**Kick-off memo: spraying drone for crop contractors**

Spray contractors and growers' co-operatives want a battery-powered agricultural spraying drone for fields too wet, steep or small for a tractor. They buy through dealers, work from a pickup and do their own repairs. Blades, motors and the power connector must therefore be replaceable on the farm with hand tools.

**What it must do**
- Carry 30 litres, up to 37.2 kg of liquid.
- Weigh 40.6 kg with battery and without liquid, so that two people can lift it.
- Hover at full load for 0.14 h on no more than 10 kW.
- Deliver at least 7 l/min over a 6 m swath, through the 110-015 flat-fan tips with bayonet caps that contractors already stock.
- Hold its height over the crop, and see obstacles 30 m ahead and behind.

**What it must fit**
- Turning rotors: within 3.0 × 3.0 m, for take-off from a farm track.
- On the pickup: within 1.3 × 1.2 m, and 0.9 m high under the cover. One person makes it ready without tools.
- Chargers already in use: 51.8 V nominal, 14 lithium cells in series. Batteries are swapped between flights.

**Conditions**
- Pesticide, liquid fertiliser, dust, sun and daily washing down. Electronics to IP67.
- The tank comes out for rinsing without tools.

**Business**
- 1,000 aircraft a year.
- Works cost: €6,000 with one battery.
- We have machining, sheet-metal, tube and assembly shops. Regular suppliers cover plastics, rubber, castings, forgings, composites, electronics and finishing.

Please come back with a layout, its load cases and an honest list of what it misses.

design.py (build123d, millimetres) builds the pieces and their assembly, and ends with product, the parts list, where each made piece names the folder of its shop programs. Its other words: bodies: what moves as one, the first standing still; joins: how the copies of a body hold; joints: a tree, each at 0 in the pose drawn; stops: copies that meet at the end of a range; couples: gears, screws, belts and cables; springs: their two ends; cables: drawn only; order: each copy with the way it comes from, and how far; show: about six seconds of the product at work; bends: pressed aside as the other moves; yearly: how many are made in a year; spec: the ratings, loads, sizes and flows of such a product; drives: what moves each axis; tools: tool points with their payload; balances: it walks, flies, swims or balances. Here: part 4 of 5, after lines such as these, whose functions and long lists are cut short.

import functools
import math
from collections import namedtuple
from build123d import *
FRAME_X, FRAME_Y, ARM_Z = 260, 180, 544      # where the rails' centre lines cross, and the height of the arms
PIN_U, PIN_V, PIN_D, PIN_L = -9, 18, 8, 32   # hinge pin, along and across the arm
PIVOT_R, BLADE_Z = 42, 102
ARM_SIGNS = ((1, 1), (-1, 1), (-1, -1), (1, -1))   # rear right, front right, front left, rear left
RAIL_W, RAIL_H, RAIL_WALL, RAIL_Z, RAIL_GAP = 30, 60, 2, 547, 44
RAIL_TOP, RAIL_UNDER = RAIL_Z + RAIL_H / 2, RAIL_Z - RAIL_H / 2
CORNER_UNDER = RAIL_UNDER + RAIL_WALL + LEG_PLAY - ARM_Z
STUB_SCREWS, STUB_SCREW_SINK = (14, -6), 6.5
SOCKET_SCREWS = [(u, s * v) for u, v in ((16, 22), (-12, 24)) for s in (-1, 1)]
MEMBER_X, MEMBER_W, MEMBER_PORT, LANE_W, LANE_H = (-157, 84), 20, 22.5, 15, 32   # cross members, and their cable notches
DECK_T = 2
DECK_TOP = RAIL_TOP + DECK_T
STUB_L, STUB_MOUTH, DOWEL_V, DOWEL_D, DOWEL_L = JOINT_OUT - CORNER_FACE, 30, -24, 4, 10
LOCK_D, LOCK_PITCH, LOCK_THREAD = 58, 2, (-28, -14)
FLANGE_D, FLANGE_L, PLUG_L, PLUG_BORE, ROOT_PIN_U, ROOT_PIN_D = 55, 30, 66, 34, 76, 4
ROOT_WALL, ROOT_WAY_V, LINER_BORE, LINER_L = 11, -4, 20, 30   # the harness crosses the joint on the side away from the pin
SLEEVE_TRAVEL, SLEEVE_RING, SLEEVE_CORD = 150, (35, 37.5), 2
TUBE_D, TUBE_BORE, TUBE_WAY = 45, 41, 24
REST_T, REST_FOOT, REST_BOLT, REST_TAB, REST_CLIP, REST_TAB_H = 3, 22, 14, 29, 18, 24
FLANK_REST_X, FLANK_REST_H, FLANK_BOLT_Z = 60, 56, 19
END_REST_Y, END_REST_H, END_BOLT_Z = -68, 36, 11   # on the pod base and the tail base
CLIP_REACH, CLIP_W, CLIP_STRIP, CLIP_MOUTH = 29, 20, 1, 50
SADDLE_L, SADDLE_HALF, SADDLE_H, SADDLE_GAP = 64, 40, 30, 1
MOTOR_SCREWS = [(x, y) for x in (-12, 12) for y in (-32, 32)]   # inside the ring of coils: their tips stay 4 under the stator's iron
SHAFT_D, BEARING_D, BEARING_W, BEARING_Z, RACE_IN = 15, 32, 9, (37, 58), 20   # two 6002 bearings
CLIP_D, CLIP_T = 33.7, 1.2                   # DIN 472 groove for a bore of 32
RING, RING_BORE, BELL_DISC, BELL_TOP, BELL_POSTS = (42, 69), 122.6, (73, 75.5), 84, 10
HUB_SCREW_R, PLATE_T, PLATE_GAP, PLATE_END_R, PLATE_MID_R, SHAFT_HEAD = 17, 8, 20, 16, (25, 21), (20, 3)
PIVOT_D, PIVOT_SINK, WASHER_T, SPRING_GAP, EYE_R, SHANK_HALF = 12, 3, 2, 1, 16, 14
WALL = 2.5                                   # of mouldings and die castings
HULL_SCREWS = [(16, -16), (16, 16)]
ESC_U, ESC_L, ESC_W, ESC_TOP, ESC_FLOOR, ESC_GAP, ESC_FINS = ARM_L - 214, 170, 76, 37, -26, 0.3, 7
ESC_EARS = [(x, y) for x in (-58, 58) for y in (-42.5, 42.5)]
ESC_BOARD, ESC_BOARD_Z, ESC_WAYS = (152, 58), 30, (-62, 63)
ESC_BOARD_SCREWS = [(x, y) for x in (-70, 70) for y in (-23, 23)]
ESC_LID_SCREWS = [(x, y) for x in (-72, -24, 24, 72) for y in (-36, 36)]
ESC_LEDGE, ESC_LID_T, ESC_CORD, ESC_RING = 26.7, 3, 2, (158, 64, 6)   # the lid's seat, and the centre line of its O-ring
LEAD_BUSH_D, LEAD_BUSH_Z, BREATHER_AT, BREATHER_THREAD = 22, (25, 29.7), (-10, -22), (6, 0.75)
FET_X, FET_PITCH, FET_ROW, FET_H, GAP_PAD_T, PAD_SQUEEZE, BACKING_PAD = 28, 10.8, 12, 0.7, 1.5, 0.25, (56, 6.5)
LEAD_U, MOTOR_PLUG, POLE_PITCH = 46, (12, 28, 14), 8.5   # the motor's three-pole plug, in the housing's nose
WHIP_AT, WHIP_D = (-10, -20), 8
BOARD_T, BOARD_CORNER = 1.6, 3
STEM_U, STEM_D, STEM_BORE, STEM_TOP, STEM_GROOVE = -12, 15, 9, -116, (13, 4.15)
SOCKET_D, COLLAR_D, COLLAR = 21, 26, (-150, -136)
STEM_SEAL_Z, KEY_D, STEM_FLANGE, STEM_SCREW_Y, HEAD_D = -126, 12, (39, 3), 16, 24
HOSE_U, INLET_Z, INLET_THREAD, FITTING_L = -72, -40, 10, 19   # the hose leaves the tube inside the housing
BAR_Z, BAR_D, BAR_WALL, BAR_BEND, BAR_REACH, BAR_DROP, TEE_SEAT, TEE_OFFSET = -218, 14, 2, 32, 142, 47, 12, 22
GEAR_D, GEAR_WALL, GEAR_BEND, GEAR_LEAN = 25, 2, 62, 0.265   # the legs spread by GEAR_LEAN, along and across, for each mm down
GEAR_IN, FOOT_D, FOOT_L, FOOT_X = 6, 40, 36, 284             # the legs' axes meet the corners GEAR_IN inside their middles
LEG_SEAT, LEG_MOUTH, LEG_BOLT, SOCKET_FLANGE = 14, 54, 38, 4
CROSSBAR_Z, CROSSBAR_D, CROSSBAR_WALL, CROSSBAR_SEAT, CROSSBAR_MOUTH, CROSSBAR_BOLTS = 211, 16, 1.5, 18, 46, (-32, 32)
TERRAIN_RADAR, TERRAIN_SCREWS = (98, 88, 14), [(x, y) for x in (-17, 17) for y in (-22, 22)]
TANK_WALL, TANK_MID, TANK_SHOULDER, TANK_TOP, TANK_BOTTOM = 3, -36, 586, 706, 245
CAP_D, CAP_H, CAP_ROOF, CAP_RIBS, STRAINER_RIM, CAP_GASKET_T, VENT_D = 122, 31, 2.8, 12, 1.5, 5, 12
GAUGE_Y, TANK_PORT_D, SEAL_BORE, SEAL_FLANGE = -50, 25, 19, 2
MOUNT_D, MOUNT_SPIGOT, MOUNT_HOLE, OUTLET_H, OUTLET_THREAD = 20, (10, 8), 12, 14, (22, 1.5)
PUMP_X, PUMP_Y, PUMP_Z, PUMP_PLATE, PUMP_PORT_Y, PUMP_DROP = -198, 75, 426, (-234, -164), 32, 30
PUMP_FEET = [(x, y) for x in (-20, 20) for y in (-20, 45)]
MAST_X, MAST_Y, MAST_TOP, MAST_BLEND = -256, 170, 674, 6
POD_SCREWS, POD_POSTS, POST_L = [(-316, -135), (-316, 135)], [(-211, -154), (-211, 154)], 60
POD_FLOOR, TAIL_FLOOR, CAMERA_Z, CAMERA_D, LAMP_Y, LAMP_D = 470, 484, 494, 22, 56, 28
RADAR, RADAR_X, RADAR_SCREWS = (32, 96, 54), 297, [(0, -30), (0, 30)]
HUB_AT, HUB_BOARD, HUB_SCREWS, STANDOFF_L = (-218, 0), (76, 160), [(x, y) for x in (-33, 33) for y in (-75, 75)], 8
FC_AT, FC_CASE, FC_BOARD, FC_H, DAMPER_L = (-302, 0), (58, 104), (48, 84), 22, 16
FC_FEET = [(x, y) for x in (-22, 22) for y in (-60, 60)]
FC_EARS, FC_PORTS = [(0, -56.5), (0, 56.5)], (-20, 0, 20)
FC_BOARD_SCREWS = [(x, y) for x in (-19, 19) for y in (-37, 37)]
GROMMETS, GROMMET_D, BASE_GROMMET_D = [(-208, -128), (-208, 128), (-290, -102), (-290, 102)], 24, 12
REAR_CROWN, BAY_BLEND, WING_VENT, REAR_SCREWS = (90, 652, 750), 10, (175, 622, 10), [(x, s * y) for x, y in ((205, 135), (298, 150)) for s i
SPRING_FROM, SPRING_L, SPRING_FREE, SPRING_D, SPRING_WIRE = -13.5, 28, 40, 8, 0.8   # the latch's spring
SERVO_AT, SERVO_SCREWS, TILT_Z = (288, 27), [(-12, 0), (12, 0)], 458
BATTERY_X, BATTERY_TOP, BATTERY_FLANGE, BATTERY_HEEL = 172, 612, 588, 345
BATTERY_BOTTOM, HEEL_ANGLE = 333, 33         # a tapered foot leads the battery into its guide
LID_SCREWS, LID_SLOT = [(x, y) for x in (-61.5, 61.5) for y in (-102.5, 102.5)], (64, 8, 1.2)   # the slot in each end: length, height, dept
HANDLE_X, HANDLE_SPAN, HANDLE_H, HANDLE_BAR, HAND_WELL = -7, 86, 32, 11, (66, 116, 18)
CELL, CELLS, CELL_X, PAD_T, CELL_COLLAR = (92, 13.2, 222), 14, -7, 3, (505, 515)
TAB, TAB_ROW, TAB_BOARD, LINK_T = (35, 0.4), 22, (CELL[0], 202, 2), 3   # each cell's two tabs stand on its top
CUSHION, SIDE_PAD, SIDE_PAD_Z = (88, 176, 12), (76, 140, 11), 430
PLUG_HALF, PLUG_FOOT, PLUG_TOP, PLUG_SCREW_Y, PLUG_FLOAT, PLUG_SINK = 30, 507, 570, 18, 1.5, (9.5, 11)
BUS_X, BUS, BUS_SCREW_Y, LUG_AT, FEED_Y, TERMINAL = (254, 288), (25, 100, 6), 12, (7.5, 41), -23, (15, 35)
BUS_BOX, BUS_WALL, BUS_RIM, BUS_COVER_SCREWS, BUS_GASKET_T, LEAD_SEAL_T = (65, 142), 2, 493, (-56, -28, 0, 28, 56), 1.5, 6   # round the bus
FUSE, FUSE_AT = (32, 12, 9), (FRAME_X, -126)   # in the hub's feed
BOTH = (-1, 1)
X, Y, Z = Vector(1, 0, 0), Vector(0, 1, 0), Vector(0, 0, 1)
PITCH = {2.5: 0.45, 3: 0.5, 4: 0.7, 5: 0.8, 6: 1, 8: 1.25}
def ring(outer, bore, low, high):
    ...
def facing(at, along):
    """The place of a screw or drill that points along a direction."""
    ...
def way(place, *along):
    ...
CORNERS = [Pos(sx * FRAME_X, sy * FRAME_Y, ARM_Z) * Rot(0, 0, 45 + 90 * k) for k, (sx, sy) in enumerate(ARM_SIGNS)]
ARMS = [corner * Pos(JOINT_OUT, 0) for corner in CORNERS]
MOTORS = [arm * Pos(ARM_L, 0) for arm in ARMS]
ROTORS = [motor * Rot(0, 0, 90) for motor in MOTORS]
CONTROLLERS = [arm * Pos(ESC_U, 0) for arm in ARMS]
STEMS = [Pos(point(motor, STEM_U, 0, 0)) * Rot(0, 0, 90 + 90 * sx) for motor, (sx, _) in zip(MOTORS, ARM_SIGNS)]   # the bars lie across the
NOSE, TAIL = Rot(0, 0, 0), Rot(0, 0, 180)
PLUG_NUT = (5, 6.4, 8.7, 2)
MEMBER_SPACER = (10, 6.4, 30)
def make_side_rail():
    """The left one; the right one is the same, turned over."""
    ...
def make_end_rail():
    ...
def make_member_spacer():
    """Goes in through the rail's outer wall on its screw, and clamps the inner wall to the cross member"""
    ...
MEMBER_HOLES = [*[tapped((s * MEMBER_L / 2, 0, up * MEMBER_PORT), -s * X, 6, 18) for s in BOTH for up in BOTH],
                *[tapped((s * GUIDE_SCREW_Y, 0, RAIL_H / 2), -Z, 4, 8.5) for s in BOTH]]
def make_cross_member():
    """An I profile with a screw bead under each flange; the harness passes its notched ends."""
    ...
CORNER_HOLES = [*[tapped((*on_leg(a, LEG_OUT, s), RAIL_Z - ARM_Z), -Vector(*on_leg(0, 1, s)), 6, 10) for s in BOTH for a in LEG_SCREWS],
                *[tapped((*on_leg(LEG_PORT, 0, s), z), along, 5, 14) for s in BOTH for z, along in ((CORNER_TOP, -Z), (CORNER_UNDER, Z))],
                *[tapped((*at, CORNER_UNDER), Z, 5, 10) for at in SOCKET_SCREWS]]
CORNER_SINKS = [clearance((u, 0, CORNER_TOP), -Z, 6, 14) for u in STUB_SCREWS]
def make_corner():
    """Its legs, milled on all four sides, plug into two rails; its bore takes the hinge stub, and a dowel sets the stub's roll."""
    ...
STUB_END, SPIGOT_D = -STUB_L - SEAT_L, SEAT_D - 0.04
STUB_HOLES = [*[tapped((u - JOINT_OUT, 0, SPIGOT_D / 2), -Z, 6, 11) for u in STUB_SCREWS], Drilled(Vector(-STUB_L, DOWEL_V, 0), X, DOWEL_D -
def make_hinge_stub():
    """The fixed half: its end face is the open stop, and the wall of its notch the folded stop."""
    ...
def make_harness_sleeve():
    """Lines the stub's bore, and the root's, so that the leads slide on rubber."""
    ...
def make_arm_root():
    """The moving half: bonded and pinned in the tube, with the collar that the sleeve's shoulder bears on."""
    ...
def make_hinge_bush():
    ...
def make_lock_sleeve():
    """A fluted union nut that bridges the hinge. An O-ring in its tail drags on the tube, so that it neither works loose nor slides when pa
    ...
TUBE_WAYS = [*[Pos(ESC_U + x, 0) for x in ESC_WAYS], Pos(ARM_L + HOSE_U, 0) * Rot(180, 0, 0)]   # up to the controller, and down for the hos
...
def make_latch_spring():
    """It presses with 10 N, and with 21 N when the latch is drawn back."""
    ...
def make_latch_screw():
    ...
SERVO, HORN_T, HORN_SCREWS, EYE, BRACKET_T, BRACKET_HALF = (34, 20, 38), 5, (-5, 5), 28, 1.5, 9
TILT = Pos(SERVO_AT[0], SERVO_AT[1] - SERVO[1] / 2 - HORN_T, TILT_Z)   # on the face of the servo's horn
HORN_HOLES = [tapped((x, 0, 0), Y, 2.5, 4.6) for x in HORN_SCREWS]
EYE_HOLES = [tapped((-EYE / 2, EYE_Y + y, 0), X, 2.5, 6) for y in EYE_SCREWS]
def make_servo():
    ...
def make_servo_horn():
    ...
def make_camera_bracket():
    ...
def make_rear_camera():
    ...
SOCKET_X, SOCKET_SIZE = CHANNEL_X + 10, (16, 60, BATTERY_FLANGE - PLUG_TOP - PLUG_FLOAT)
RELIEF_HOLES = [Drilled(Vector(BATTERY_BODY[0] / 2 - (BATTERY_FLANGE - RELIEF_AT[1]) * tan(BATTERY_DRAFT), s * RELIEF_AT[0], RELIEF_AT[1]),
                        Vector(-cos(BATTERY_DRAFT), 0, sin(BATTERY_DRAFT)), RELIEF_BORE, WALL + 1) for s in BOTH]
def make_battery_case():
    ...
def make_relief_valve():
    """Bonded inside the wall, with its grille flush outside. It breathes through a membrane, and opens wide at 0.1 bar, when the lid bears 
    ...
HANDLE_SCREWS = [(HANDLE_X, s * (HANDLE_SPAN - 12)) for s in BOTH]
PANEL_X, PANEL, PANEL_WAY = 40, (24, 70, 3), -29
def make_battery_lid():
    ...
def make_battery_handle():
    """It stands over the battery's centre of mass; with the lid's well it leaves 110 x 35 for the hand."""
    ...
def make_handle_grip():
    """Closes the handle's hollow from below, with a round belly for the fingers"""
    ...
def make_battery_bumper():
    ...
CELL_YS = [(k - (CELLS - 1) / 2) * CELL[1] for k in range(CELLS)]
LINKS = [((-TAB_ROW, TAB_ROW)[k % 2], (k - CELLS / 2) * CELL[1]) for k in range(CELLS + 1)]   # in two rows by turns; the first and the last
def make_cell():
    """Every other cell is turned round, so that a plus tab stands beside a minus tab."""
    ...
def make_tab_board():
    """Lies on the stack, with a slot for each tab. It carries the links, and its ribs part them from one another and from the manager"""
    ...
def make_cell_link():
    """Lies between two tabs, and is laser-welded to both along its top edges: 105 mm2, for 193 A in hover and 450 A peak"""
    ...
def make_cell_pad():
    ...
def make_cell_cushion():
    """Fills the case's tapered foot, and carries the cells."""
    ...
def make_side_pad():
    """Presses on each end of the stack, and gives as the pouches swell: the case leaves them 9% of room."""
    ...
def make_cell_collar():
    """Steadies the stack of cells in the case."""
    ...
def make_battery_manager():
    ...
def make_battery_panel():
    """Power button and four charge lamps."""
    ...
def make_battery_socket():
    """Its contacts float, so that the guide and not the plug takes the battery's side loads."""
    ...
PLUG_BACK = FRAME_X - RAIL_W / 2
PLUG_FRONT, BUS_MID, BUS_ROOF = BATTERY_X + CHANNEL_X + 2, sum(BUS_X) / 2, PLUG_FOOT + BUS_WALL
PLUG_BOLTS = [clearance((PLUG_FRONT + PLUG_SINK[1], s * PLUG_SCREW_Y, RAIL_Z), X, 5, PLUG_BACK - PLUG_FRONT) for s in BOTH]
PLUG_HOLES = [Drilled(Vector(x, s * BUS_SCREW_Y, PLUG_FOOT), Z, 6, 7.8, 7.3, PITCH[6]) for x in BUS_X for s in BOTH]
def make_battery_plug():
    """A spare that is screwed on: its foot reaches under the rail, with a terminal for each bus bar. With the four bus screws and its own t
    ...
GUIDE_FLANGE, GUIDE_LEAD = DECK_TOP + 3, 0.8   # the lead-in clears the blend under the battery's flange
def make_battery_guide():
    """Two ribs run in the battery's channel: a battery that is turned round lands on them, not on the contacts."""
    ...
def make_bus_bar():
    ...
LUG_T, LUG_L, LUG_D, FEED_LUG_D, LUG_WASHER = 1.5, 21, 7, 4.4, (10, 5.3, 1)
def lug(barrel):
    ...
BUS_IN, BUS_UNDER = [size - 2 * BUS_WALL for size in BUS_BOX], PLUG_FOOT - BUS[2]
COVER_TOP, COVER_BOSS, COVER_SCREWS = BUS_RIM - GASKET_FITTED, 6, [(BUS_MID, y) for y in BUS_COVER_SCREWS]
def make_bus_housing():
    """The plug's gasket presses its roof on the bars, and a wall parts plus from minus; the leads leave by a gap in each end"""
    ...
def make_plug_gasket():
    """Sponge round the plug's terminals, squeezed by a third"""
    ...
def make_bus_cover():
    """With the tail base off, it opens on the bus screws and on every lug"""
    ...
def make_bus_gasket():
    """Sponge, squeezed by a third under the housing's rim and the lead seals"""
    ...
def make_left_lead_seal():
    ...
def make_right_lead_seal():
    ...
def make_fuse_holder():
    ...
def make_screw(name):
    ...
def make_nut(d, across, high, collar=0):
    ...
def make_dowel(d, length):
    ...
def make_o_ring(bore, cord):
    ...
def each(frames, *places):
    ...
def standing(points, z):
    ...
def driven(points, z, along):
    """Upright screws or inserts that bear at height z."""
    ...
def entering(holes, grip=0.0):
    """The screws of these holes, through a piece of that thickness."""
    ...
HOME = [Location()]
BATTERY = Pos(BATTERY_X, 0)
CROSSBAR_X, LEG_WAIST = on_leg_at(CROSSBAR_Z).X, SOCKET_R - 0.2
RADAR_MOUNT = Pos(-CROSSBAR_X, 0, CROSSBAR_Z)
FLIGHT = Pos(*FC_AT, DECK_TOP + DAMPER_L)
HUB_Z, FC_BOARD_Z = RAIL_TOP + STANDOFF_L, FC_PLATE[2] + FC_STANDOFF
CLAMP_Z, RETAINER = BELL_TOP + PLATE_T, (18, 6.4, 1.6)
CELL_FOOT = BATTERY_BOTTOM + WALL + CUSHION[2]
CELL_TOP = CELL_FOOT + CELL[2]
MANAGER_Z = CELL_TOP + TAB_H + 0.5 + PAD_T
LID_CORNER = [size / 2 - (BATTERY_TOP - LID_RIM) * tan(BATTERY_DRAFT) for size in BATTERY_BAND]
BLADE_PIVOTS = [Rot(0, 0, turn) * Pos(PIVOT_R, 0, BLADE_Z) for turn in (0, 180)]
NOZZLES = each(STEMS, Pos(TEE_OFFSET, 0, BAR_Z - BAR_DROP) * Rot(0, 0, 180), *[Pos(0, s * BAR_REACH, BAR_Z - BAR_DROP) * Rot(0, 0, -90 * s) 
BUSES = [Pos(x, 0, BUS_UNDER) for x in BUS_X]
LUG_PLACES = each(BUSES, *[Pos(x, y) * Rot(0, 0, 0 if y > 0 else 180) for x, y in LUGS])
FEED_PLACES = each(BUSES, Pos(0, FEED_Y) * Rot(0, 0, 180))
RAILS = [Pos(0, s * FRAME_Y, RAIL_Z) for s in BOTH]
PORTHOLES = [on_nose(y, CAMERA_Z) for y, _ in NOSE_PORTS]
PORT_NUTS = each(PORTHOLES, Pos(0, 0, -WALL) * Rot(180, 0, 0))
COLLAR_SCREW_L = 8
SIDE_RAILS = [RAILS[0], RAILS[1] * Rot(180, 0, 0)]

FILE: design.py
SOCKETS = each(MOTORS, Pos(STEM_U, 0))
OUTLET = Pos(TANK_MID, 0, TANK_BOTTOM)
FLANK_RESTS, END_RESTS = (each((NOSE, TAIL), sizes.foot) for sizes in (FLANK_REST, END_REST))
CLIPS = [*each(FLANK_RESTS, FLANK_REST.clip), *each(END_RESTS, END_REST.clip)]
CLIP_ARMS = (2, 0, 1, 3)   # the arm that each clip holds

PLACES = {
    "Side rail": SIDE_RAILS,
    "Member spacer": each(SIDE_RAILS, *[Pos(x, RAIL_W / 2 - RAIL_WALL, up * MEMBER_PORT) * Rot(90, 0, 0) for x in MEMBER_X for up in BOTH]),
    "End rail": [Pos(s * FRAME_X, 0, RAIL_Z) * Rot(0, 0, 90) for s in BOTH],
    "Cross member": [Pos(x, 0, RAIL_Z) * Rot(0, 0, 90) for x in MEMBER_X],
    "Corner": CORNERS,
    "Hinge stub": ARMS, "Arm root": ARMS, "Lock sleeve": ARMS, "Arm tube": ARMS,
    "Hinge pin": each(ARMS, Pos(PIN_U, PIN_V, -PIN_L / 2)),
    "Harness sleeve": each(ARMS, *[Pos(*at) * Rot(0, 90, 0) for at in ((STUB_END, 0), (0, ROOT_WAY_V))]),
    "Stub dowel": each(ARMS, Pos(-STUB_L - DOWEL_L / 2, DOWEL_V) * Rot(0, 90, 0)),
    "Sleeve ring": each(ARMS, Pos(sum(SLEEVE_RING) / 2, 0) * Rot(0, 90, 0)),
    "Flank rest": FLANK_RESTS, "End rest": END_RESTS, "Arm clip": CLIPS,
    "Clip nut": each(CLIPS, facing((-REST_T, 0, 0), X)),
    "Flank rest nut": each(FLANK_RESTS, *entering(FLANK_REST.holes[:2])),
    "End rest nut": each(END_RESTS, *[facing((-WALL, 0, s * END_BOLT_Z), X) for s in BOTH]),
    "Tube grommet": each(ARMS, *TUBE_WAYS),
    "Hinge bush": each(ARMS, Pos(PIN_U, PIN_V)),
    "Root pin": each(ARMS, *[Rot(turn, 0, 0) * Pos(ROOT_PIN_U, 0, TUBE_D / 2 - 8.2) for turn in (0, 180)]),
    "Motor saddle": each(MOTORS, Rot(0, 0, 0), Rot(180, 0, 0)),
    "Motor base": MOTORS, "Stator": MOTORS, "Housing hull": MOTORS, "Housing lid": MOTORS,
    "Motor socket": each(MOTORS, Pos(LEAD_U, 0)), "Motor plug": each(MOTORS, Pos(LEAD_U, 0)),
    "Lid insert": each(MOTORS, *entering(LID_HOLES, -0.1)),
    "Magnet ring": ROTORS, "Motor bell": ROTORS, "Motor shaft": ROTORS,
    "Bearing inner ring": each(MOTORS, *[Pos(0, 0, z) for z in BEARING_Z]),
    "Bearing outer ring": each(MOTORS, *[Pos(0, 0, z) for z in BEARING_Z]),
    "Inner spacer": each(MOTORS, Pos(0, 0, BEARING_Z[0] + BEARING_W)),
    "Outer spacer": each(MOTORS, Pos(0, 0, BEARING_Z[0] + BEARING_W)),
    "Circlip": each(MOTORS, Pos(0, 0, BEARING_Z[0] - CLIP_T)),
    "Retaining washer": each(MOTORS, Pos(0, 0, BEARING_Z[0] - RETAINER[2])),
    "Lower clamp": each(ROTORS, Pos(0, 0, BELL_TOP)),
    "Upper clamp": each(ROTORS, Pos(0, 0, CLAMP_Z + PLATE_GAP)),
    "Pivot sleeve": each(ROTORS, *standing(PIVOTS, CLAMP_Z)),
    "Blade spring": each(ROTORS, *standing(PIVOTS, CLAMP_Z)),
    "Lower blade washer": each(ROTORS, *standing(PIVOTS, CLAMP_Z)),
    "Upper blade washer": each(ROTORS, *standing(PIVOTS, BLADE_Z + ROOT_HALF)),
    "Clockwise blade": each(ROTORS[::2], *BLADE_PIVOTS),
    "Anticlockwise blade": each(ROTORS[1::2], *BLADE_PIVOTS),
    "Clockwise core": each(ROTORS[::2], *BLADE_PIVOTS), "Anticlockwise core": each(ROTORS[1::2], *BLADE_PIVOTS),
    "Controller case": CONTROLLERS, "Controller clamp": CONTROLLERS,
    "Thermal pad": each(CONTROLLERS, *[Pos(FET_X, s * FET_ROW, PAD_SEAT) for s in BOTH]),
    "Backing pad": each(CONTROLLERS, *[Pos(FET_X, s * FET_ROW, BACKING_SEAT) for s in BOTH]),
    "Feed bush": each(CONTROLLERS, Pos(ESC_WAYS[0], 0)), "Phase bush": each(CONTROLLERS, Pos(ESC_WAYS[1], 0)), "Controller lid": CONTROLLERS,
    "Controller seal": each(CONTROLLERS, Pos(0, 0, ESC_LEDGE - GROOVE_DEEP / 2)), "Motor board": each(CONTROLLERS, Pos(0, 0, ESC_BOARD_Z)),
    "Whip antenna": each(CONTROLLERS[1:3], Pos(*WHIP_AT, ESC_FLOOR)),
    "Breather": each(CONTROLLERS, Pos(*BREATHER_AT, ESC_LID_Z)),
    "Stem socket": SOCKETS, "Hose fitting": each(SOCKETS, *entering([INLET_HOLE])),
    "Stem seal": each(STEMS, Pos(0, 0, STEM_SEAL_Z)),
    "Stem": each(STEMS, Pos(0, 0, BAR_Z + STEM_SEAT)),
    "Spray tee": each(STEMS, Pos(0, 0, BAR_Z)),
    "Spray bar": each(STEMS, *[Pos(0, 0, BAR_Z) * Rot(0, 0, turn) for turn in (180, 0)]),
    "Nozzle body": NOZZLES, "Nozzle cap": NOZZLES, "Nozzle tip": NOZZLES,
    "Landing loop": LOOPS, "Leg socket": LEGS, "Crossbar end": CROSSBAR_ENDS,
    "Leg nut": each(LEGS, facing((-LEG_WAIST, 0, -LEG_BOLT), X)),
    "Crossbar nut": each(CROSSBAR_ENDS, *[SADDLE_LEAN * facing((x, 0, -GEAR_D / 2), Z) for x in CROSSBAR_BOLTS]),
    "Leg tie": [Plane(on_leg_at(z, -1, -1), x_dir=(0, 1, -GEAR_LEAN), z_dir=(GEAR_LEAN, GEAR_LEAN, 1)).location for z in (390, 300)],
    "Crossbar tie": [Plane((-CROSSBAR_X, -160, CROSSBAR_Z), x_dir=Z, z_dir=Y).location],
    "Foot": [Pos(sx * FOOT_X, sy * on_leg_at(FOOT_D / 2).Y, FOOT_D / 2) * Rot(0, 90, 0) for sx, sy in ARM_SIGNS],
    "Crossbar": [Pos(s * CROSSBAR_X, 0, CROSSBAR_Z) * Rot(90, 0, 0) for s in BOTH],
    "Radar strap": [RADAR_MOUNT], "Terrain radar": [RADAR_MOUNT * Pos(0, 0, -CROSSBAR_D / 2)],
    "Tank": HOME, "Tank boss": standing(TANK_MOUNTS, RAIL_TOP), "Tank screw": driven(TANK_MOUNTS, RAIL_UNDER, Z), "Tank spacer": standing(TANK_MOUNTS, RAIL_UNDER),
    "Tank pad": each(RAILS, Pos(0, 0, RAIL_H / 2)),
    "Filler strainer": [NECK], "Tank cap": [NECK], "Cap gasket": [NECK * Pos(0, 0, CAP_SEAT - CAP_GASKET_T)], "Cap vent": [NECK * Pos(0, 0, CAP_SEAT)],
    "Tank seal": [Pos(TANK_MID, GAUGE_Y, TANK_TOP)], "Level gauge": [Pos(TANK_MID, GAUGE_Y, TANK_TOP)],
    "Tank outlet": [OUTLET], "Outlet seal": [OUTLET * Pos(0, 0, 0.4 * OUTLET_SEAL - OUTLET_H)], "Outlet filter": [OUTLET * Pos(0, 0, -OUTLET_H)],
    "Pump post": each(PUMPS, *driven(PUMP_FEET, PUMP_DROP, Z)), "Valve nipple": [Pos(PUMP_X, 0, HOSE_Z) * Rot(-90 * s, 0, 0) for s in BOTH],
    "Pump shelf": HOME, "Pump": PUMPS, "Pump rotor": each(PUMPS, PUMP_AXIS), "Flow meter": [METER], "Spray valve": VALVES,
    "Front deck": HOME, "Pod gasket": HOME, "Pod cover": HOME, "Pod base": HOME,
    "Pod insert": [*driven(POD_SCREWS, DECK_TOP, Z), *driven(POD_POSTS, POST_TOP, Z)],
    "Cover post": standing(POD_POSTS, DECK_TOP),
    "RTK antenna": standing(MASTS, MAST_TOP), "Antenna nut": driven(MASTS, MAST_TOP - WALL, Z),
    "Deck grommet": standing(GROMMETS, RAIL_TOP), "Base grommet": [Pos(*NOSE_WAY, POD_FLOOR), TAIL * Pos(*TAIL_WAY, TAIL_FLOOR)],
    "Deck nut": driven(DECK_NUTS, RAIL_TOP, Z), "Plate nut": each([FLIGHT], *driven(FC_EARS, 0, Z)),
    "Obstacle radar": [Pos(s * RADAR_X, 0, RAIL_TOP) for s in BOTH],
    "Front camera": PORTHOLES[:1], "Searchlight": PORTHOLES[1:],
    "Camera nut": PORT_NUTS[:1], "Searchlight nut": PORT_NUTS[1:],
    "Radio": standing(MODULES[:1], DECK_TOP), "RTK receiver": standing(MODULES[1:], DECK_TOP),
    "Hub standoff": standing(around(HUB_AT, HUB_SCREWS), RAIL_TOP), "Hub board": [Pos(*HUB_AT, HUB_Z)],
    "Damper": standing(around(FC_AT, FC_FEET), DECK_TOP),
    "Flight plate": [FLIGHT], "Flight standoff": each([FLIGHT], *standing(FC_BOARD_SCREWS, 0)),
    "Flight board": [FLIGHT * Pos(0, 0, FC_BOARD_Z)], "Flight case": [FLIGHT * Pos(0, 0, FC_PLATE[2])],
    "Rear deck": HOME, "Rear cover": HOME, "Battery guide": HOME, "Battery plug": HOME, "Tail base": [TAIL],
    "Rear insert": [*driven(REAR_SCREWS, DECK_TOP, Z), *[facing(at, -Z) for at in LATCH_SCREWS]],
    "Battery latch": [LATCH], "Latch screw": [Pos(*at) for at in LATCH_SCREWS], "Latch spring": [LATCH * Pos(SPRING_FROM, 0, SPRING_D / 2 + 0.3) * Rot(0, 90, 0)],
    "Guide nut": driven(GUIDE_SCREWS[2:], RAIL_TOP, Z),
    "Tilt servo": [Pos(*SERVO_AT, TAIL_FLOOR)], "Servo horn": [TILT], "Camera bracket": [TILT], "Rear camera": [TILT],
    "Bus bar": BUSES, "Cable lug": LUG_PLACES, "Feed lug": FEED_PLACES, "Lug washer": each(LUG_PLACES + FEED_PLACES, facing((0, 0, -LUG_T), Z)),
    "Fuse holder": [Pos(*FUSE_AT, RAIL_UNDER)],
    "Bus housing": HOME, "Plug gasket": HOME, "Bus cover": HOME, "Bus gasket": HOME,
    "Left lead seal": [Pos(BUS_MID, LEAD_SEAL_T - BUS_IN[1] / 2, BUS_RIM) * Rot(90, 0, 0)], "Right lead seal": [Pos(BUS_MID, BUS_IN[1] / 2, BUS_RIM) * Rot(90, 0, 0)],
    "Plug nut": [facing((PLUG_BACK + RAIL_WALL, s * PLUG_SCREW_Y, RAIL_Z), -X) for s in BOTH],
    "Battery case": [BATTERY], "Battery lid": [BATTERY], "Battery handle": [BATTERY], "Handle grip": [BATTERY * Pos(HANDLE_X, 0)], "Cell collar": [BATTERY],
    "Battery bumper": [BATTERY * Pos(sx * LID_CORNER[0], sy * LID_CORNER[1], BATTERY_TOP) * Rot(0, 0, 90 * k) for k, (sx, sy) in enumerate(ARM_SIGNS)],
    "Cell": [BATTERY * Pos(CELL_X, y, CELL_FOOT) for y in CELL_YS], "Tab board": [BATTERY * Pos(CELL_X, 0, CELL_TOP)],
    "Cell link": each([BATTERY * Pos(CELL_X, 0)], *standing(LINKS, CELL_TOP + TAB_BOARD[2])), "Relief valve": each([BATTERY], *entering(RELIEF_HOLES)),
    "Cell cushion": [BATTERY * Pos(CELL_X, 0, BATTERY_BOTTOM + WALL)], "Cell pad": [BATTERY * Pos(CELL_X, 0, MANAGER_Z - PAD_T)],
    "Side pad": [BATTERY * Pos(CELL_X, s * CELLS * CELL[1] / 2, SIDE_PAD_Z) * Rot(-90 * s, 0, 0) for s in BOTH],
    "Battery manager": [BATTERY * Pos(CELL_X, 0, MANAGER_Z)],
    "Battery panel": [BATTERY * Pos(PANEL_X, 0, BATTERY_TOP)], "Battery socket": [BATTERY * Pos(SOCKET_X, 0, BATTERY_FLANGE)],
}

SCREWS = {
    "Rail screw": ("ISO7380 M6x12", each(CORNERS, *entering(CORNER_HOLES[:4], RAIL_WALL))),
    "Member screw": ("ISO7380 M6x45", each(PLACES["Cross member"], *entering(MEMBER_HOLES[:4], RAIL_WALL + MEMBER_SPACER[2]))),
    "Stub screw": ("ISO4762 M6x12", each(CORNERS, *entering(CORNER_SINKS, -STUB_SCREW_SINK))),
    "Corner screw": ("ISO7380 M5x12", driven(deck_screws(1)[2:], RAIL_UNDER, Z)),
    "Motor screw": ("ISO4762 M6x70", each(MOTORS, *driven(MOTOR_SCREWS, -SADDLE_H, Z))),
    "Retaining screw": ("ISO7380 M6x12", each(MOTORS, facing((0, 0, BEARING_Z[0] - RETAINER[2]), Z))),
    "Hub screw": ("ISO4762 M5x20", each(ROTORS, *driven(HUB_SCREWS_AT, CLAMP_Z, -Z))),
    "Pivot screw": ("ISO7380 M8x35", each(ROTORS, *driven(PIVOTS, CLAMP_Z + PLATE_GAP + PLATE_T - PIVOT_SINK, -Z))),
    "Hull screw": ("ISO4762 M4x10", each(MOTORS, *driven(HULL_SCREWS, WELL_FLOOR, Z))),
    "Housing lid screw": ("ISO7380 M3x8", each(MOTORS, *entering(HULL_HOLES))),
    "Controller screw": ("ISO4762 M4x12", each(CONTROLLERS, *driven(ESC_EARS, -ESC_GAP - CLAMP_EAR_H, Z))),
    "Motor board screw": ("ISO4762 M3x8", each(CONTROLLERS, *driven(ESC_BOARD_SCREWS, ESC_BOARD_Z, Z))),
    "Controller lid screw": ("ISO4762 M3x8", each(CONTROLLERS, *driven(ESC_LID_SCREWS, ESC_LID_Z, Z))),
    "Stem socket screw": ("ISO4762 M4x10", each(MOTORS, *driven(STEM_SCREWS, STEM_FLANGE_Z, Z))),
    "Collar screw": ("ISO4762 M4x8", each(SOCKETS, *entering(COLLAR_HOLES, COLLAR_SCREW_L - (COLLAR_D - STEM_GROOVE[0]) / 2))),
    "Tee screw": ("ISO7380 M8x16", each(STEMS, Pos(0, 0, BAR_Z) * entering([TEE_HOLE])[0])),
    "Socket screw": ("ISO4762 M5x12", each(CORNERS, *driven(SOCKET_SCREWS, CORNER_UNDER - SOCKET_FLANGE, Z))),
    "Leg bolt": ("ISO7380 M5x40", each(LEGS, facing((LEG_WAIST, 0, -LEG_BOLT), -X))),
    "Crossbar screw": ("ISO7380 M4x35", each(CROSSBAR_ENDS, *entering(CROSSBAR_END_HOLES))),
    "Strap screw": ("ISO4762 M3x10", each([RADAR_MOUNT], *driven(TERRAIN_SCREWS, STRAP_GAP + STRAP_T - CROSSBAR_D / 2, -Z))),
    "Flank rest screw": ("ISO7380 M5x12", each(FLANK_RESTS, *[facing((-RAIL_WALL, 0, s * FLANK_BOLT_Z), X) for s in BOTH])),
    "End rest screw": ("ISO7380 M4x12", each(END_RESTS, *entering(END_REST.holes[:2]))),
    "Clip screw": ("ISO7380 M4x10", each(CLIPS, facing((CLIP_STRIP, 0, 0), -X))),
    "Shelf screw": ("ISO7380 M5x14", driven(SHELF_SCREWS, SHELF_Z, Z)),
    "Pump screw": ("ISO7380 M4x8", each(PUMPS, *entering(PUMP_HOLES, PUMP_DROP + SHELF_T))),
    "Valve screw": ("ISO7380 M4x8", [*each(VALVES, *entering(VALVE_HOLES, SHELF_T)), *each([METER], *entering(METER_HOLES, SHELF_T))]),
    "Deck screw": ("ISO7380 M5x14", driven(deck_screws(-1) + deck_screws(1), DECK_TOP, -Z)),
    "Radar screw": ("ISO7380 M4x8", each(PLACES["Obstacle radar"], *entering(RADAR_HOLES, DECK_T))),
    "Pod screw": ("ISO7380 M4x8", driven(POD_SCREWS + POD_POSTS, RAIL_TOP, Z)),
    "Base screw": ("ISO4762 M5x16", each((NOSE, TAIL), *driven(BASE_WELLS, BASE_WELL_FLOOR, Z))),
    "Module screw": ("ISO7380 M3x6", driven(DECK_NUTS[len(FC_FEET):], DECK_TOP + MODULE_EAR, -Z)),
    "Hub board screw": ("ISO7380 M3x6", driven(around(HUB_AT, HUB_SCREWS), HUB_Z + BOARD_T, -Z)),
    "Damper screw": ("ISO7380 M3x5", each([FLIGHT], *driven(FC_FEET, FC_PLATE[2], -Z))),
    "Flight board screw": ("ISO7380 M3x6", each([FLIGHT], *driven(FC_BOARD_SCREWS, FC_BOARD_Z + BOARD_T, -Z))),
    "Flight case screw": ("ISO7380 M3x8", each([FLIGHT], *driven(FC_EARS, FC_PLATE[2] + FC_EAR_H, -Z))),
    "Guide screw": ("ISO7380 M4x12", driven(GUIDE_SCREWS, GUIDE_FLANGE, -Z)),
    "Rear cover screw": ("ISO7380 M4x8", driven(REAR_SCREWS, RAIL_TOP, Z)),
    "Plug screw": ("ISO4762 M5x20", entering(PLUG_BOLTS)),
    "Bus screw": ("ISO4762 M6x12", entering(PLUG_HOLES, BUS[2])),
    "Bus cover screw": ("TAPPING 2.9x9.5", driven(COVER_SCREWS, COVER_TOP - WALL, Z)),
    "Lug screw": ("ISO4762 M5x8", each(PLACES["Lug washer"], Pos(0, 0, LUG_WASHER[2]))),
    "Servo screw": ("ISO7380 M3x8", driven(around(SERVO_AT, SERVO_SCREWS), TAIL_FLOOR + WALL, -Z)),
    "Horn screw": ("ISO7380 M2.5x5", each([TILT], *entering(HORN_HOLES, BRACKET_T))),
    "Camera screw": ("ISO7380 M2.5x6", each([TILT], *entering(EYE_HOLES, BRACKET_T))),
    "Battery lid screw": ("TAPPING 3.5x16", each([BATTERY], *driven(LID_SCREWS, BATTERY_FLANGE, Z))),
    "Handle screw": ("TAPPING 4.2x13", each([BATTERY], *driven(HANDLE_SCREWS, BATTERY_TOP - WALL, Z))),
}
PLACES.update({name: places for name, (_, places) in SCREWS.items()})


def copies(name, piece=None):
    piece = piece or make_screw(SCREWS[name][0])
    return [place * piece for place in PLACES[name]]


if __name__ == "__main__":
    assembly = Compound(children=[
        *copies("Side rail", make_side_rail()),  # Side rail
        *copies("Member spacer", make_member_spacer()),  # Member spacer
        *copies("End rail", make_end_rail()),  # End rail
        *copies("Cross member", make_cross_member()),  # Cross member
        *copies("Corner", make_corner()),  # Corner
        *copies("Hinge stub", make_hinge_stub()),  # Hinge stub
        *copies("Arm root", make_arm_root()),  # Arm root
        *copies("Lock sleeve", make_lock_sleeve()),  # Lock sleeve
        *copies("Arm tube", make_arm_tube()),  # Arm tube
        *copies("Hinge pin", make_dowel(PIN_D, PIN_L)),  # Hinge pin
        *copies("Harness sleeve", make_harness_sleeve()),  # Harness sleeve
        *copies("Tube grommet", make_tube_grommet()),  # Tube grommet
        *copies("Hinge bush", make_hinge_bush()),  # Hinge bush
        *copies("Root pin", make_dowel(ROOT_PIN_D, 8)),  # Root pin
        *copies("Stub dowel", make_dowel(DOWEL_D, DOWEL_L)),  # Stub dowel
        *copies("Sleeve ring", make_o_ring(TUBE_D, SLEEVE_CORD)),  # Sleeve ring
        *copies("Flank rest", make_flank_rest()),  # Flank rest
        *copies("End rest", make_end_rest()),  # End rest
        *copies("Arm clip", make_arm_clip()),  # Arm clip
        *copies("Clip nut", make_nut(4, 7, 3.2, 1.8)),  # Clip nut
        *copies("Flank rest nut", make_nut(5, 8, 4.7, 1.5)),  # Flank rest nut
        *copies("End rest nut", make_nut(4, 7, 3.2, 1.8)),  # End rest nut
        *copies("Motor saddle", make_motor_saddle()),  # Motor saddle
        *copies("Motor base", make_motor_base()),  # Motor base
        *copies("Stator", make_stator()),  # Stator
        *copies("Motor socket", make_motor_socket()),  # Motor socket
        *copies("Motor plug", make_motor_plug()),  # Motor plug
        *copies("Housing hull", make_housing_hull()),  # Housing hull
        *copies("Housing lid", make_housing_lid()),  # Housing lid
        *copies("Lid insert", make_lid_insert()),  # Lid insert
        *copies("Magnet ring", make_magnet_ring()),  # Magnet ring
        *copies("Motor bell", make_motor_bell()),  # Motor bell
        *copies("Motor shaft", make_motor_shaft()),  # Motor shaft
        *copies("Bearing inner ring", ring(20.4, SHAFT_D, 0, BEARING_W)),  # Bearing inner ring
        *copies("Bearing outer ring", ring(BEARING_D, 20.4, 0, BEARING_W)),  # Bearing outer ring
        *copies("Inner spacer", make_inner_spacer()),  # Inner spacer
        *copies("Outer spacer", make_outer_spacer()),  # Outer spacer
        *copies("Circlip", make_circlip()),  # Circlip

        *copies("Retaining washer", ring(*RETAINER[:2], 0, RETAINER[2])),  # Retaining washer
        *copies("Lower clamp", make_lower_clamp()),  # Lower clamp
        *copies("Upper clamp", make_upper_clamp()),  # Upper clamp
        *copies("Pivot sleeve", make_pivot_sleeve()),  # Pivot sleeve
        *copies("Blade spring", make_blade_spring()),  # Blade spring
        *copies("Lower blade washer", make_lower_blade_washer()),  # Lower blade washer
        *copies("Upper blade washer", make_upper_blade_washer()),  # Upper blade washer
        *copies("Clockwise blade", make_clockwise_blade()),  # Clockwise blade
        *copies("Anticlockwise blade", make_anticlockwise_blade()),  # Anticlockwise blade
        *copies("Clockwise core", make_clockwise_core()),  # Clockwise core
        *copies("Anticlockwise core", make_anticlockwise_core()),  # Anticlockwise core
        *copies("Controller case", make_controller_case()),  # Controller case
        *copies("Controller clamp", make_controller_clamp()),  # Controller clamp
        *copies("Thermal pad", make_thermal_pad()),  # Thermal pad
        *copies("Controller seal", make_controller_seal()),  # Controller seal
        *copies("Controller lid", make_controller_lid()),  # Controller lid
        *copies("Backing pad", make_backing_pad()),  # Backing pad
        *copies("Feed bush", make_feed_bush()),  # Feed bush
        *copies("Phase bush", make_phase_bush()),  # Phase bush
        *copies("Motor board", make_motor_board()),  # Motor board
        *copies("Whip antenna", make_whip_antenna()),  # Whip antenna
        *copies("Breather", make_breather()),  # Breather
        *copies("Stem socket", make_stem_socket()),  # Stem socket
        *copies("Hose fitting", make_hose_fitting()),  # Hose fitting
        *copies("Stem seal", make_o_ring(STEM_D, 1.5)),  # Stem seal
        *copies("Stem", make_stem()),  # Stem
        *copies("Spray tee", make_spray_tee()),  # Spray tee
        *copies("Spray bar", make_spray_bar()),  # Spray bar
        *copies("Nozzle body", make_nozzle_body()),  # Nozzle body
        *copies("Nozzle cap", make_nozzle_cap()),  # Nozzle cap
        *copies("Nozzle tip", make_nozzle_tip()),  # Nozzle tip
        *copies("Landing loop", make_landing_loop()),  # Landing loop
        *copies("Leg socket", make_leg_socket()),  # Leg socket
        *copies("Crossbar end", make_crossbar_end()),  # Crossbar end
        *copies("Leg nut", make_nut(5, 8, 4.7, 1.5)),  # Leg nut
        *copies("Crossbar nut", make_nut(4, 7, 3.2, 1.8)),  # Crossbar nut
        *copies("Leg tie", cable_tie(GEAR_D)),  # Leg tie
        *copies("Crossbar tie", cable_tie(CROSSBAR_D)),  # Crossbar tie
        *copies("Foot", make_foot()),  # Foot
        *copies("Crossbar", make_crossbar()),  # Crossbar
        *copies("Radar strap", make_radar_strap()),  # Radar strap
        *copies("Terrain radar", make_terrain_radar()),  # Terrain radar
        *copies("Tank", make_tank()),  # Tank
        *copies("Tank boss", make_tank_boss()),  # Tank boss
        *copies("Tank screw", make_tank_screw()),  # Tank screw
        *copies("Tank spacer", make_tank_spacer()),  # Tank spacer
        *copies("Tank pad", make_tank_pad()),  # Tank pad
        *copies("Filler strainer", make_filler_strainer()),  # Filler strainer
        *copies("Tank cap", make_tank_cap()),  # Tank cap
        *copies("Cap gasket", make_cap_gasket()),  # Cap gasket
        *copies("Cap vent", make_cap_vent()),  # Cap vent
        *copies("Tank seal", make_tank_seal()),  # Tank seal
        *copies("Level gauge", make_level_gauge()),  # Level gauge
        *copies("Tank outlet", make_tank_outlet()),  # Tank outlet
        *copies("Outlet seal", make_o_ring(OUTLET_THREAD[0], OUTLET_SEAL)),  # Outlet seal
        *copies("Outlet filter", make_outlet_filter()),  # Outlet filter
        *copies("Pump shelf", make_pump_shelf()),  # Pump shelf
        *copies("Pump post", hexagon_post(PUMP_DROP)),  # Pump post
        *copies("Pump", make_pump()),  # Pump
        *copies("Pump rotor", make_pump_rotor()),  # Pump rotor
        *copies("Flow meter", make_flow_meter()),  # Flow meter
        *copies("Spray valve", make_valve()),  # Spray valve
        *copies("Valve nipple", make_valve_nipple()),  # Valve nipple
        *copies("Front deck", make_front_deck()),  # Front deck
        *copies("Pod gasket", make_pod_gasket()),  # Pod gasket
        *copies("Pod cover", make_pod_cover()),  # Pod cover
        *copies("Pod base", make_pod_base()),  # Pod base
        *copies("Pod insert", ring(INSERT_D, 4, -INSERT_L, 0)),  # Pod insert
        *copies("Cover post", hexagon_post(POST_L)),  # Cover post
        *copies("RTK antenna", make_rtk_antenna()),  # RTK antenna
        *copies("Antenna nut", make_nut(ANTENNA_STUD, 13, 4)),  # Antenna nut
        *copies("Deck grommet", grommet(GROMMET_D, DECK_T)),  # Deck grommet
        *copies("Base grommet", grommet(BASE_GROMMET_D, WALL)),  # Base grommet
        *copies("Deck nut", make_clinch_nut()),  # Deck nut
        *copies("Plate nut", make_clinch_nut()),  # Plate nut
        *copies("Obstacle radar", make_obstacle_radar()),  # Obstacle radar
        *copies("Front camera", make_front_camera()),  # Front camera
        *copies("Searchlight", make_searchlight()),  # Searchlight
        *copies("Camera nut", make_nut(CAMERA_D, CAMERA_D + 5, PORT_NUT_H)),  # Camera nut
        *copies("Searchlight nut", make_nut(LAMP_D, LAMP_D + 5, PORT_NUT_H)),  # Searchlight nut
        *copies("Radio", make_sealed_module()),  # Radio
        *copies("RTK receiver", make_sealed_module()),  # RTK receiver
        *copies("Hub standoff", ring(STANDOFF_D, 3, 0, STANDOFF_L)),  # Hub standoff
        *copies("Hub board", make_hub_board()),  # Hub board
        *copies("Damper", make_damper()),  # Damper
        *copies("Flight plate", make_flight_plate()),  # Flight plate
        *copies("Flight standoff", ring(STANDOFF_D, 3, 0, FC_BOARD_Z)),  # Flight standoff
        *copies("Flight board", make_flight_board()),  # Flight board
        *copies("Flight case", make_flight_case()),  # Flight case
        *copies("Rear deck", make_rear_deck()),  # Rear deck
        *copies("Rear cover", make_rear_cover()),  # Rear cover
        *copies("Battery guide", make_battery_guide()),  # Battery guide
        *copies("Battery plug", make_battery_plug()),  # Battery plug
        *copies("Tail base", make_tail_base()),  # Tail base
        *copies("Rear insert", ring(INSERT_D, 4, -INSERT_L, 0)),  # Rear insert
        *copies("Battery latch", make_battery_latch()),  # Battery latch
        *copies("Latch screw", make_latch_screw()),  # Latch screw
        *copies("Latch spring", make_latch_spring()),  # Latch spring
        *copies("Guide nut", make_nut(4, 7, 3.2, 1.8)),  # Guide nut
        *copies("Tilt servo", make_servo()),  # Tilt servo
        *copies("Servo horn", make_servo_horn()),  # Servo horn
        *copies("Camera bracket", make_camera_bracket()),  # Camera bracket
        *copies("Rear camera", make_rear_camera()),  # Rear camera
        *copies("Bus bar", make_bus_bar()),  # Bus bar
        *copies("Cable lug", lug(LUG_D)),  # Cable lug
        *copies("Feed lug", lug(FEED_LUG_D)),  # Feed lug
        *copies("Lug washer", ring(*LUG_WASHER[:2], 0, LUG_WASHER[2])),  # Lug washer
        *copies("Bus housing", make_bus_housing()),  # Bus housing
        *copies("Plug gasket", make_plug_gasket()),  # Plug gasket
        *copies("Bus cover", make_bus_cover()),  # Bus cover
        *copies("Bus gasket", make_bus_gasket()),  # Bus gasket
        *copies("Left lead seal", make_left_lead_seal()),  # Left lead seal
        *copies("Right lead seal", make_right_lead_seal()),  # Right lead seal
        *copies("Plug nut", make_clinch_nut(*PLUG_NUT)),  # Plug nut
        *copies("Fuse holder", make_fuse_holder()),  # Fuse holder
        *copies("Battery case", make_battery_case()),  # Battery case
        *copies("Battery lid", make_battery_lid()),  # Battery lid
        *copies("Battery handle", make_battery_handle()),  # Battery handle
        *copies("Handle grip", make_handle_grip()),  # Handle grip
        *copies("Cell collar", make_cell_collar()),  # Cell collar
        *copies("Battery bumper", make_battery_bumper()),  # Battery bumper
        *copies("Cell", make_cell()),  # Cell
        *copies("Cell pad", make_cell_pad()),  # Cell pad
        *copies("Tab board", make_tab_board()),  # Tab board
        *copies("Cell link", make_cell_link()),  # Cell link
        *copies("Relief valve", make_relief_valve()),  # Relief valve
        *copies("Cell cushion", make_cell_cushion()),  # Cell cushion
        *copies("Side pad", make_side_pad()),  # Side pad
        *copies("Battery manager", make_battery_manager()),  # Battery manager
        *copies("Battery panel", make_battery_panel()),  # Battery panel
        *copies("Battery socket", make_battery_socket()),  # Battery socket
        *copies("Rail screw"),  # Rail screw
        *copies("Member screw"),  # Member screw
        *copies("Stub screw"),  # Stub screw
        *copies("Corner screw"),  # Corner screw
        *copies("Motor screw"),  # Motor screw
        *copies("Retaining screw"),  # Retaining screw
        *copies("Hub screw"),  # Hub screw
        *copies("Pivot screw"),  # Pivot screw
        *copies("Hull screw"),  # Hull screw
        *copies("Housing lid screw"),  # Housing lid screw
        *copies("Controller screw"),  # Controller screw
        *copies("Motor board screw"),  # Motor board screw
        *copies("Controller lid screw"),  # Controller lid screw
        *copies("Stem socket screw"),  # Stem socket screw
        *copies("Collar screw"),  # Collar screw
        *copies("Tee screw"),  # Tee screw
        *copies("Socket screw"),  # Socket screw
        *copies("Leg bolt"),  # Leg bolt
        *copies("Crossbar screw"),  # Crossbar screw
        *copies("Strap screw"),  # Strap screw
        *copies("Flank rest screw"),  # Flank rest screw
        *copies("End rest screw"),  # End rest screw
        *copies("Clip screw"),  # Clip screw
        *copies("Shelf screw"),  # Shelf screw
        *copies("Pump screw"),  # Pump screw
        *copies("Valve screw"),  # Valve screw
        *copies("Deck screw"),  # Deck screw
        *copies("Radar screw"),  # Radar screw
        *copies("Pod screw"),  # Pod screw
        *copies("Base screw"),  # Base screw
        *copies("Module screw"),  # Module screw
        *copies("Hub board screw"),  # Hub board screw
        *copies("Damper screw"),  # Damper screw
        *copies("Flight board screw"),  # Flight board screw
        *copies("Flight case screw"),  # Flight case screw
        *copies("Guide screw"),  # Guide screw
        *copies("Rear cover screw"),  # Rear cover screw
        *copies("Plug screw"),  # Plug screw
        *copies("Bus screw"),  # Bus screw
        *copies("Bus cover screw"),  # Bus cover screw
        *copies("Lug screw"),  # Lug screw
        *copies("Servo screw"),  # Servo screw
        *copies("Horn screw"),  # Horn screw
        *copies("Camera screw"),  # Camera screw
        *copies("Battery lid screw"),  # Battery lid screw
        *copies("Handle screw"),  # Handle screw
    ])


# ======== The product
def made(name, material, finish, **more):
    return {name: {"folder": name.lower().replace(" ", "_"), "material": material, "finish": finish, **more}}


def bought(name, sold_as, material=None, finish=None, grams=None, **more):
    return {name: {"bought": sold_as, **({"material": material, "finish": finish, "grams": grams} if material else {}), **more}}


def thread(male, d, pitch, start, end):
    return {"male": male, "d": d, "pitch": pitch, "from": list(start), "to": list(end)}


def threads(holes):
    return [thread(False, hole.d, hole.pitch, hole.at, hole.at + hole.along * hole.thread) for hole in holes if hole.thread]


def post_threads(length):
    return [*threads([POST_HOLE]), thread(True, 4, PITCH[4], (0, 0, length), (0, 0, length + INSERT_L))]


def named(name, k=0, among=1):
    """The copies of a piece, or share k of them."""
    count = len(PLACES[name]) // among
    return [f"{name}-{k * count + n + 1}" for n in range(count)]


def every(*names, k=0, among=1):
    return [copy for name in names for copy in named(name, k, among)]


def place_of(copy):
    name, number = copy.rsplit("-", 1)
    return PLACES[name][int(number) - 1]


def joined(first, second, how):
    """Each copy of the first piece with its share of the second."""
    hosts, guests = named(first), named(second)
    return [[hosts[n * len(hosts) // len(guests)], guest, how] for n, guest in enumerate(guests)]


def put(names, side=Z, travel=60, k=0, among=1):
    """Steps that bring copies in from a side, taken in each copy's own axes."""
    steps = {}
    for copy in every(*names.split(", "), k=k, among=among) if isinstance(names, str) else names:
        steps.setdefault(tuple(round(v, 4) for v in way(place_of(copy), *side)), []).append(copy)
    return [{"put": together, "from": list(start), "travel": travel} for start, together in steps.items()]


def drive_in(names, k=0, among=1):
    return [step for name in names.split(", ") for step in put(name, Z, float(SCREWS[name][0].rpartition("x")[2]) + 2, k, among)]


def built_aside(name, steps, start, travel):
    return [{"group": name, "steps": steps}, {"put": [f"@{name}"], "from": list(start), "travel": travel}]


def first(copy):
    return {"put": [copy]}


AL, AL7, AL5, AL3, DIE = "aluminium 6061-T6", "aluminium 7075-T6", "aluminium 5052-H32", "aluminium 6063-T6", "aluminium A380"
NYLON, NYLON_V0, COVER, STAINLESS = "PA6-GF30", "PA6-GF30 V0", "PC-ABS", "stainless steel 303"
BLACK, BLACK_PLASTIC, GREY, WHITE, DARK = "#1d1e20 paint", "#222325 plastic", "#6d7073 plastic", "#d9dbdc plastic", "#4c4e50 plastic"
ANODISED = "#1d1e20 anodised"
PUMP_NAME, SERVO_NAME = "diaphragm pump with brushless motor and controller, 51.8 V 130 W, 8 L/min open, 0.5 MPa, IP67", "sealed servo 5 V 3 W, 0.6 N m"
MOTOR_NAME = "frameless outer-rotor brushless motor 116 x 20, 80 rpm/V, 51.8 V 140 A peak, varnished"
NOZZLE_NAME = "flat fan nozzle 110-015 with check valve, strainer and bayonet cap"
PIECES = {
    **made("Side rail", AL3, ANODISED), **made("End rail", AL3, ANODISED), **bought("Member spacer", "plain spacer tube 10 x 6.4 x 30", "aluminium", "aluminium", 3.7),
    **made("Cross member", AL3, ANODISED, threads=threads(MEMBER_HOLES)), **made("Corner", "aluminium A356", BLACK, threads=threads(CORNER_HOLES)),
    **made("Hinge stub", AL7, ANODISED, threads=[thread(True, LOCK_D, LOCK_PITCH, (-STUB_L, 0, 0), (LOCK_THREAD[1], 0, 0)), *threads(STUB_HOLES)]),
    **made("Arm root", AL7, ANODISED), **made("Hinge bush", "phosphor bronze", "bronze"), **bought("Stub dowel", f"ISO2338 {DOWEL_D}x{DOWEL_L}"),
    **bought("Sleeve ring", f"ORING {TUBE_D}x{SLEEVE_CORD}"), **made("Flank rest", AL5, ANODISED), **made("End rest", AL5, ANODISED),
    **bought("Arm clip", f"spring tool clip for {TUBE_D} mm tube, plastic-coated", "stainless spring steel 301", BLACK_PLASTIC, 22, flexible=True),
    **bought("Clip nut", "ISO10511 M4"), **bought("Flank rest nut", "ISO7040 M5"), **bought("End rest nut", "ISO10511 M4"),
    **made("Lock sleeve", AL, ANODISED, threads=[thread(False, LOCK_D, LOCK_PITCH, *[(u, 0, 0) for u in LOCK_THREAD])]),
    **bought("Arm tube", "carbon fibre tube 45 x 41, cut and drilled", "carbon fibre", BLACK_PLASTIC, 270),
    **bought("Harness sleeve", "rubber cable sleeve 24 x 20 x 30", "rubber EPDM", "black rubber", 5),
    **bought("Tube grommet", f"cable grommet {TUBE_WAY} mm", "rubber EPDM", "black rubber", 0.8),
    **bought("Hinge pin", f"hardened dowel pin ISO 8734 {PIN_D} x {PIN_L}, stainless", "stainless steel 420", "stainless steel", 12.4), **bought("Root pin", f"ISO2338 {ROOT_PIN_D}x8"),
    **made("Motor saddle", AL, ANODISED, threads=threads(SADDLE_HOLES)), **made("Motor base", DIE, BLACK, threads=threads(BASE_HOLES)),
    **made("Motor bell", DIE, "aluminium", threads=threads(BELL_HOLES)), **made("Motor shaft", STAINLESS, "stainless steel", threads=threads([SHAFT_HOLE])),
    **bought("Stator", MOTOR_NAME, "copper", "copper", 950),
    **bought("Magnet ring", MOTOR_NAME, "steel", BLACK, 355),
    **bought("Motor socket", "sealed three-pole socket 100 V 150 A, keyed", "PA6-GF30", BLACK_PLASTIC, 16), **bought("Motor plug", "sealed three-pole plug 100 V 150 A, keyed", "PA6-GF30", BLACK_PLASTIC, 18),
    **bought("Bearing inner ring", "BEARING 6002"), **bought("Bearing outer ring", "BEARING 6002"),
    **made("Inner spacer", AL, "aluminium"), **made("Outer spacer", AL, "aluminium"), **made("Pivot sleeve", STAINLESS, "stainless steel"),
    **bought("Circlip", "retaining clip DIN 472 32 x 1.2", "spring steel", "blackened steel", 2, flexible=True),
    **bought("Retaining washer", "large washer ISO 7093 M6", "stainless steel", "stainless steel", 2.8),
    **made("Lower clamp", AL, ANODISED, threads=threads(LOWER_PLATE_HOLES)), **made("Upper clamp", AL, ANODISED),
    **bought("Blade spring", "curved spring washer 12.2 x 28 x 0.5", "stainless spring steel 301", "stainless steel", 2, flexible=True),
    **bought("Lower blade washer", "PTFE washer 12 x 30 x 1", "PTFE", BLACK_PLASTIC, 1.3), **bought("Upper blade washer", "PTFE washer 12 x 30 x 2", "PTFE", BLACK_PLASTIC, 2.6),
    **made("Clockwise blade", NYLON, "#37383a plastic"), **made("Anticlockwise blade", NYLON, "#37383a plastic"),
    **made("Clockwise core", NYLON, "#37383a plastic"), **made("Anticlockwise core", NYLON, "#37383a plastic"),
    **made("Housing hull", COVER, GREY), **made("Housing lid", COVER, GREY),
    **bought("Lid insert", "flanged knurled insert M3 x 4", "brass", "brass", 0.3, threads=[thread(False, 3, PITCH[3], (0, 0, 0), (0, 0, -LID_INSERT[1]))]),
    **made("Controller case", DIE, BLACK, threads=threads(ESC_CASE_HOLES)), **made("Controller clamp", NYLON, BLACK_PLASTIC),
    **bought("Thermal pad", "insulating silicone gap pad 65 x 9 x 1.5, 6 W/mK", "silicone", "#9fb4c8 plastic", 2.7),
    **bought("Backing pad", "insulating silicone gap pad 56 x 6.5 x 1.5, 6 W/mK", "silicone", "#9fb4c8 plastic", 1.7),
    **made("Controller lid", DIE, BLACK, threads=threads([BREATHER_HOLE])), **bought("Controller seal", f"O-ring 135 x {ESC_CORD}, EPDM 50 Shore A", "rubber EPDM", "black rubber", 1.6),
    **made("Feed bush", "rubber EPDM", "black rubber"), **made("Phase bush", "rubber EPDM", "black rubber"),
    **made("Motor board", "FR4", "green"), **made("Hub board", "FR4", "green"), **made("Flight board", "FR4", "green"),
    **bought("Whip antenna", "2.4 GHz whip antenna with push-in rubber foot", "TPE", BLACK_PLASTIC, 6),
    **bought("Breather", "screw-in membrane vent M6 x 0.75 with sealing ring, IP68", "PA6", BLACK_PLASTIC, 0.6, threads=[thread(True, *BREATHER_THREAD, (0, 0, 0), (0, 0, BREATHER_L))]),
    **made("Stem socket", AL, ANODISED, threads=threads(STEM_SOCKET_HOLES)),
    **made("Stem", AL3, ANODISED), **made("Spray tee", NYLON, BLACK_PLASTIC, threads=threads([TEE_HOLE])), **made("Spray bar", AL3, ANODISED),
    **bought("Stem seal", f"O-ring {STEM_D} x 1.5, FKM", "rubber FKM", "black rubber", 0.2),
    **bought("Hose fitting", "straight push-in fitting for 8 mm tube, M10 x 1, 10 bar, FKM seal", "stainless steel 316", "stainless steel", 9,
             threads=[thread(True, INLET_THREAD, 1, (0, 0, 0), (0, 0, -FITTING_STUD))]),
    **bought("Nozzle body", NOZZLE_NAME, "acetal (POM)", BLACK_PLASTIC, 24), **bought("Nozzle cap", NOZZLE_NAME, "acetal (POM)", "#18a878 plastic", 5),
    **bought("Nozzle tip", NOZZLE_NAME, "acetal (POM)", "#18a878 plastic", 2),
    **made("Landing loop", AL, BLACK), **made("Leg socket", DIE, BLACK), **made("Crossbar end", NYLON, BLACK_PLASTIC),
    **made("Crossbar", AL3, BLACK), **made("Foot", "rubber EPDM", "black rubber"), **made("Radar strap", NYLON, BLACK_PLASTIC), **bought("Leg nut", "ISO7040 M5"),
    **bought("Crossbar nut", "ISO10511 M4"), **bought("Leg tie", "cable tie 3.6", "PA6", BLACK_PLASTIC, 0.4, flexible=True), **bought("Crossbar tie", "cable tie 3.6", "PA6", BLACK_PLASTIC, 0.3, flexible=True),
    **bought("Terrain radar", "terrain radar 24 GHz, 12 V 3 W, IP67", "PC", DARK, 120, threads=threads(TERRAIN_HOLES)),
    **made("Tank", "HDPE", WHITE), **made("Tank cap", "PP", BLACK_PLASTIC), **made("Cap gasket", "foam", "#222325 foam"),
    **bought("Cap vent", "push-in tank vent valve", "TPE", BLACK_PLASTIC, 3), **bought("Filler strainer", "filler basket strainer 93 mm, 30 mesh", "PP", WHITE, 28),
    **bought("Tank boss", "spin-weld boss with blind stainless insert M5", "HDPE", WHITE, 5,
             threads=[thread(False, 5, PITCH[5], (0, 0, -MOUNT_SPIGOT[1]), (0, 0, MOUNT_THREAD - MOUNT_SPIGOT[1]))]),
    **bought("Tank spacer", "plain spacer tube {} x {} x {}".format(*TANK_SPACER), "aluminium", "aluminium", 8),
    **bought("Tank screw", f"star knob screw M5 x {TANK_SCREW_L}", "stainless steel", BLACK_PLASTIC, 14, threads=[thread(True, 5, PITCH[5], (0, 0, 0), (0, 0, -TANK_SCREW_L))]),
    **bought("Tank outlet", "spin-weld tank fitting M22 x 1.5", "HDPE", WHITE, 12, threads=[thread(False, *OUTLET_THREAD, (0, 0, 0.8 * OUTLET_SEAL - OUTLET_H), (0, 0, -1))]),
    **bought("Outlet seal", f"O-ring {OUTLET_THREAD[0]} x {OUTLET_SEAL}, FKM", "rubber FKM", "black rubber", 0.4),
    **made("Tank pad", "foam", "#222325 foam"),
    **bought("Level gauge", "float level sensor 440 mm, 5 V, IP67", "PP", "#eeeeee plastic", 110),
    **bought("Outlet filter", "tank outlet filter 50 mesh on a union M22 x 1.5, with drain cock and two self-closing hose couplings, FKM seals", "PP", BLACK_PLASTIC, 95,
             threads=[thread(True, *OUTLET_THREAD, (0, 0, 0), (0, 0, FILTER_NOSE))]),
    **bought("Tank seal", "tank bush 25 x 19, EPDM", "rubber EPDM", "black rubber", 3), **made("Pump shelf", AL5, ANODISED),
    **bought("Pump", PUMP_NAME, "PA6-GF30", BLACK_PLASTIC, 520, threads=threads(PUMP_HOLES)), **bought("Pump rotor", PUMP_NAME, "steel", "steel", 165),
    **bought("Pump post", f"hexagon spacer M4 x {PUMP_DROP}, male and female", "aluminium", "aluminium", 3.5, threads=post_threads(PUMP_DROP)),
    **bought("Valve nipple", "double stem 8 mm for push-in ports", "acetal (POM)", BLACK_PLASTIC, 1.5),
    **bought("Flow meter", "two-channel magnetic flow meter 12 V 1 W, IP67, push-in ports", "PA6-GF30", BLACK_PLASTIC, 130, threads=threads(METER_HOLES)),
    **bought("Spray valve", "solenoid valve 12 V 5 W with bleed, two outlets, push-in ports", "PA6-GF30", BLACK_PLASTIC, 70, threads=threads(VALVE_HOLES)),
    **made("Front deck", AL5, ANODISED), **bought("Deck nut", "CLINCH M3"), **made("Pod gasket", "foam", "#222325 foam"),
    **made("Pod cover", COVER, WHITE), **made("Pod base", COVER, GREY), **made("Tail base", COVER, DARK), **made("Rear cover", COVER, WHITE), **made("Rear deck", AL5, ANODISED),
    **bought("Pod insert", "INSERT M4x6"), **bought("Rear insert", "INSERT M4x6"),
    **bought("Cover post", "hexagon spacer M4 x 60, male and female", "aluminium", "aluminium", 7, threads=post_threads(POST_L)),
    **bought("RTK antenna", "GNSS helix antenna, IP67, M8 stud", "ABS", DARK, 18, threads=[thread(True, ANTENNA_STUD, PITCH[8], (0, 0, 0), (0, 0, -10))]),
    **bought("Antenna nut", "ISO4035 M8"), **bought("Deck grommet", f"membrane grommet {GROMMET_D} mm", "rubber EPDM", "black rubber", 1.5),
    **bought("Base grommet", f"membrane grommet {BASE_GROMMET_D} mm", "rubber EPDM", "black rubber", 0.6),
    **bought("Obstacle radar", "obstacle radar 77 GHz, 1 to 40 m, 12 V 4 W, IP67", "PC", BLACK_PLASTIC, 140, threads=threads(RADAR_HOLES)),
    **bought("Front camera", "camera 720p, 5 V 1 W, IP67", "ABS", BLACK_PLASTIC, 18, threads=[thread(True, CAMERA_D, 1, (0, 0, 0), (0, 0, -25))]),
    **bought("Searchlight", "LED searchlight 12 V 5 W, IP67", "aluminium", "aluminium", 30, threads=[thread(True, LAMP_D, 1, (0, 0, 0), (0, 0, -25))]),
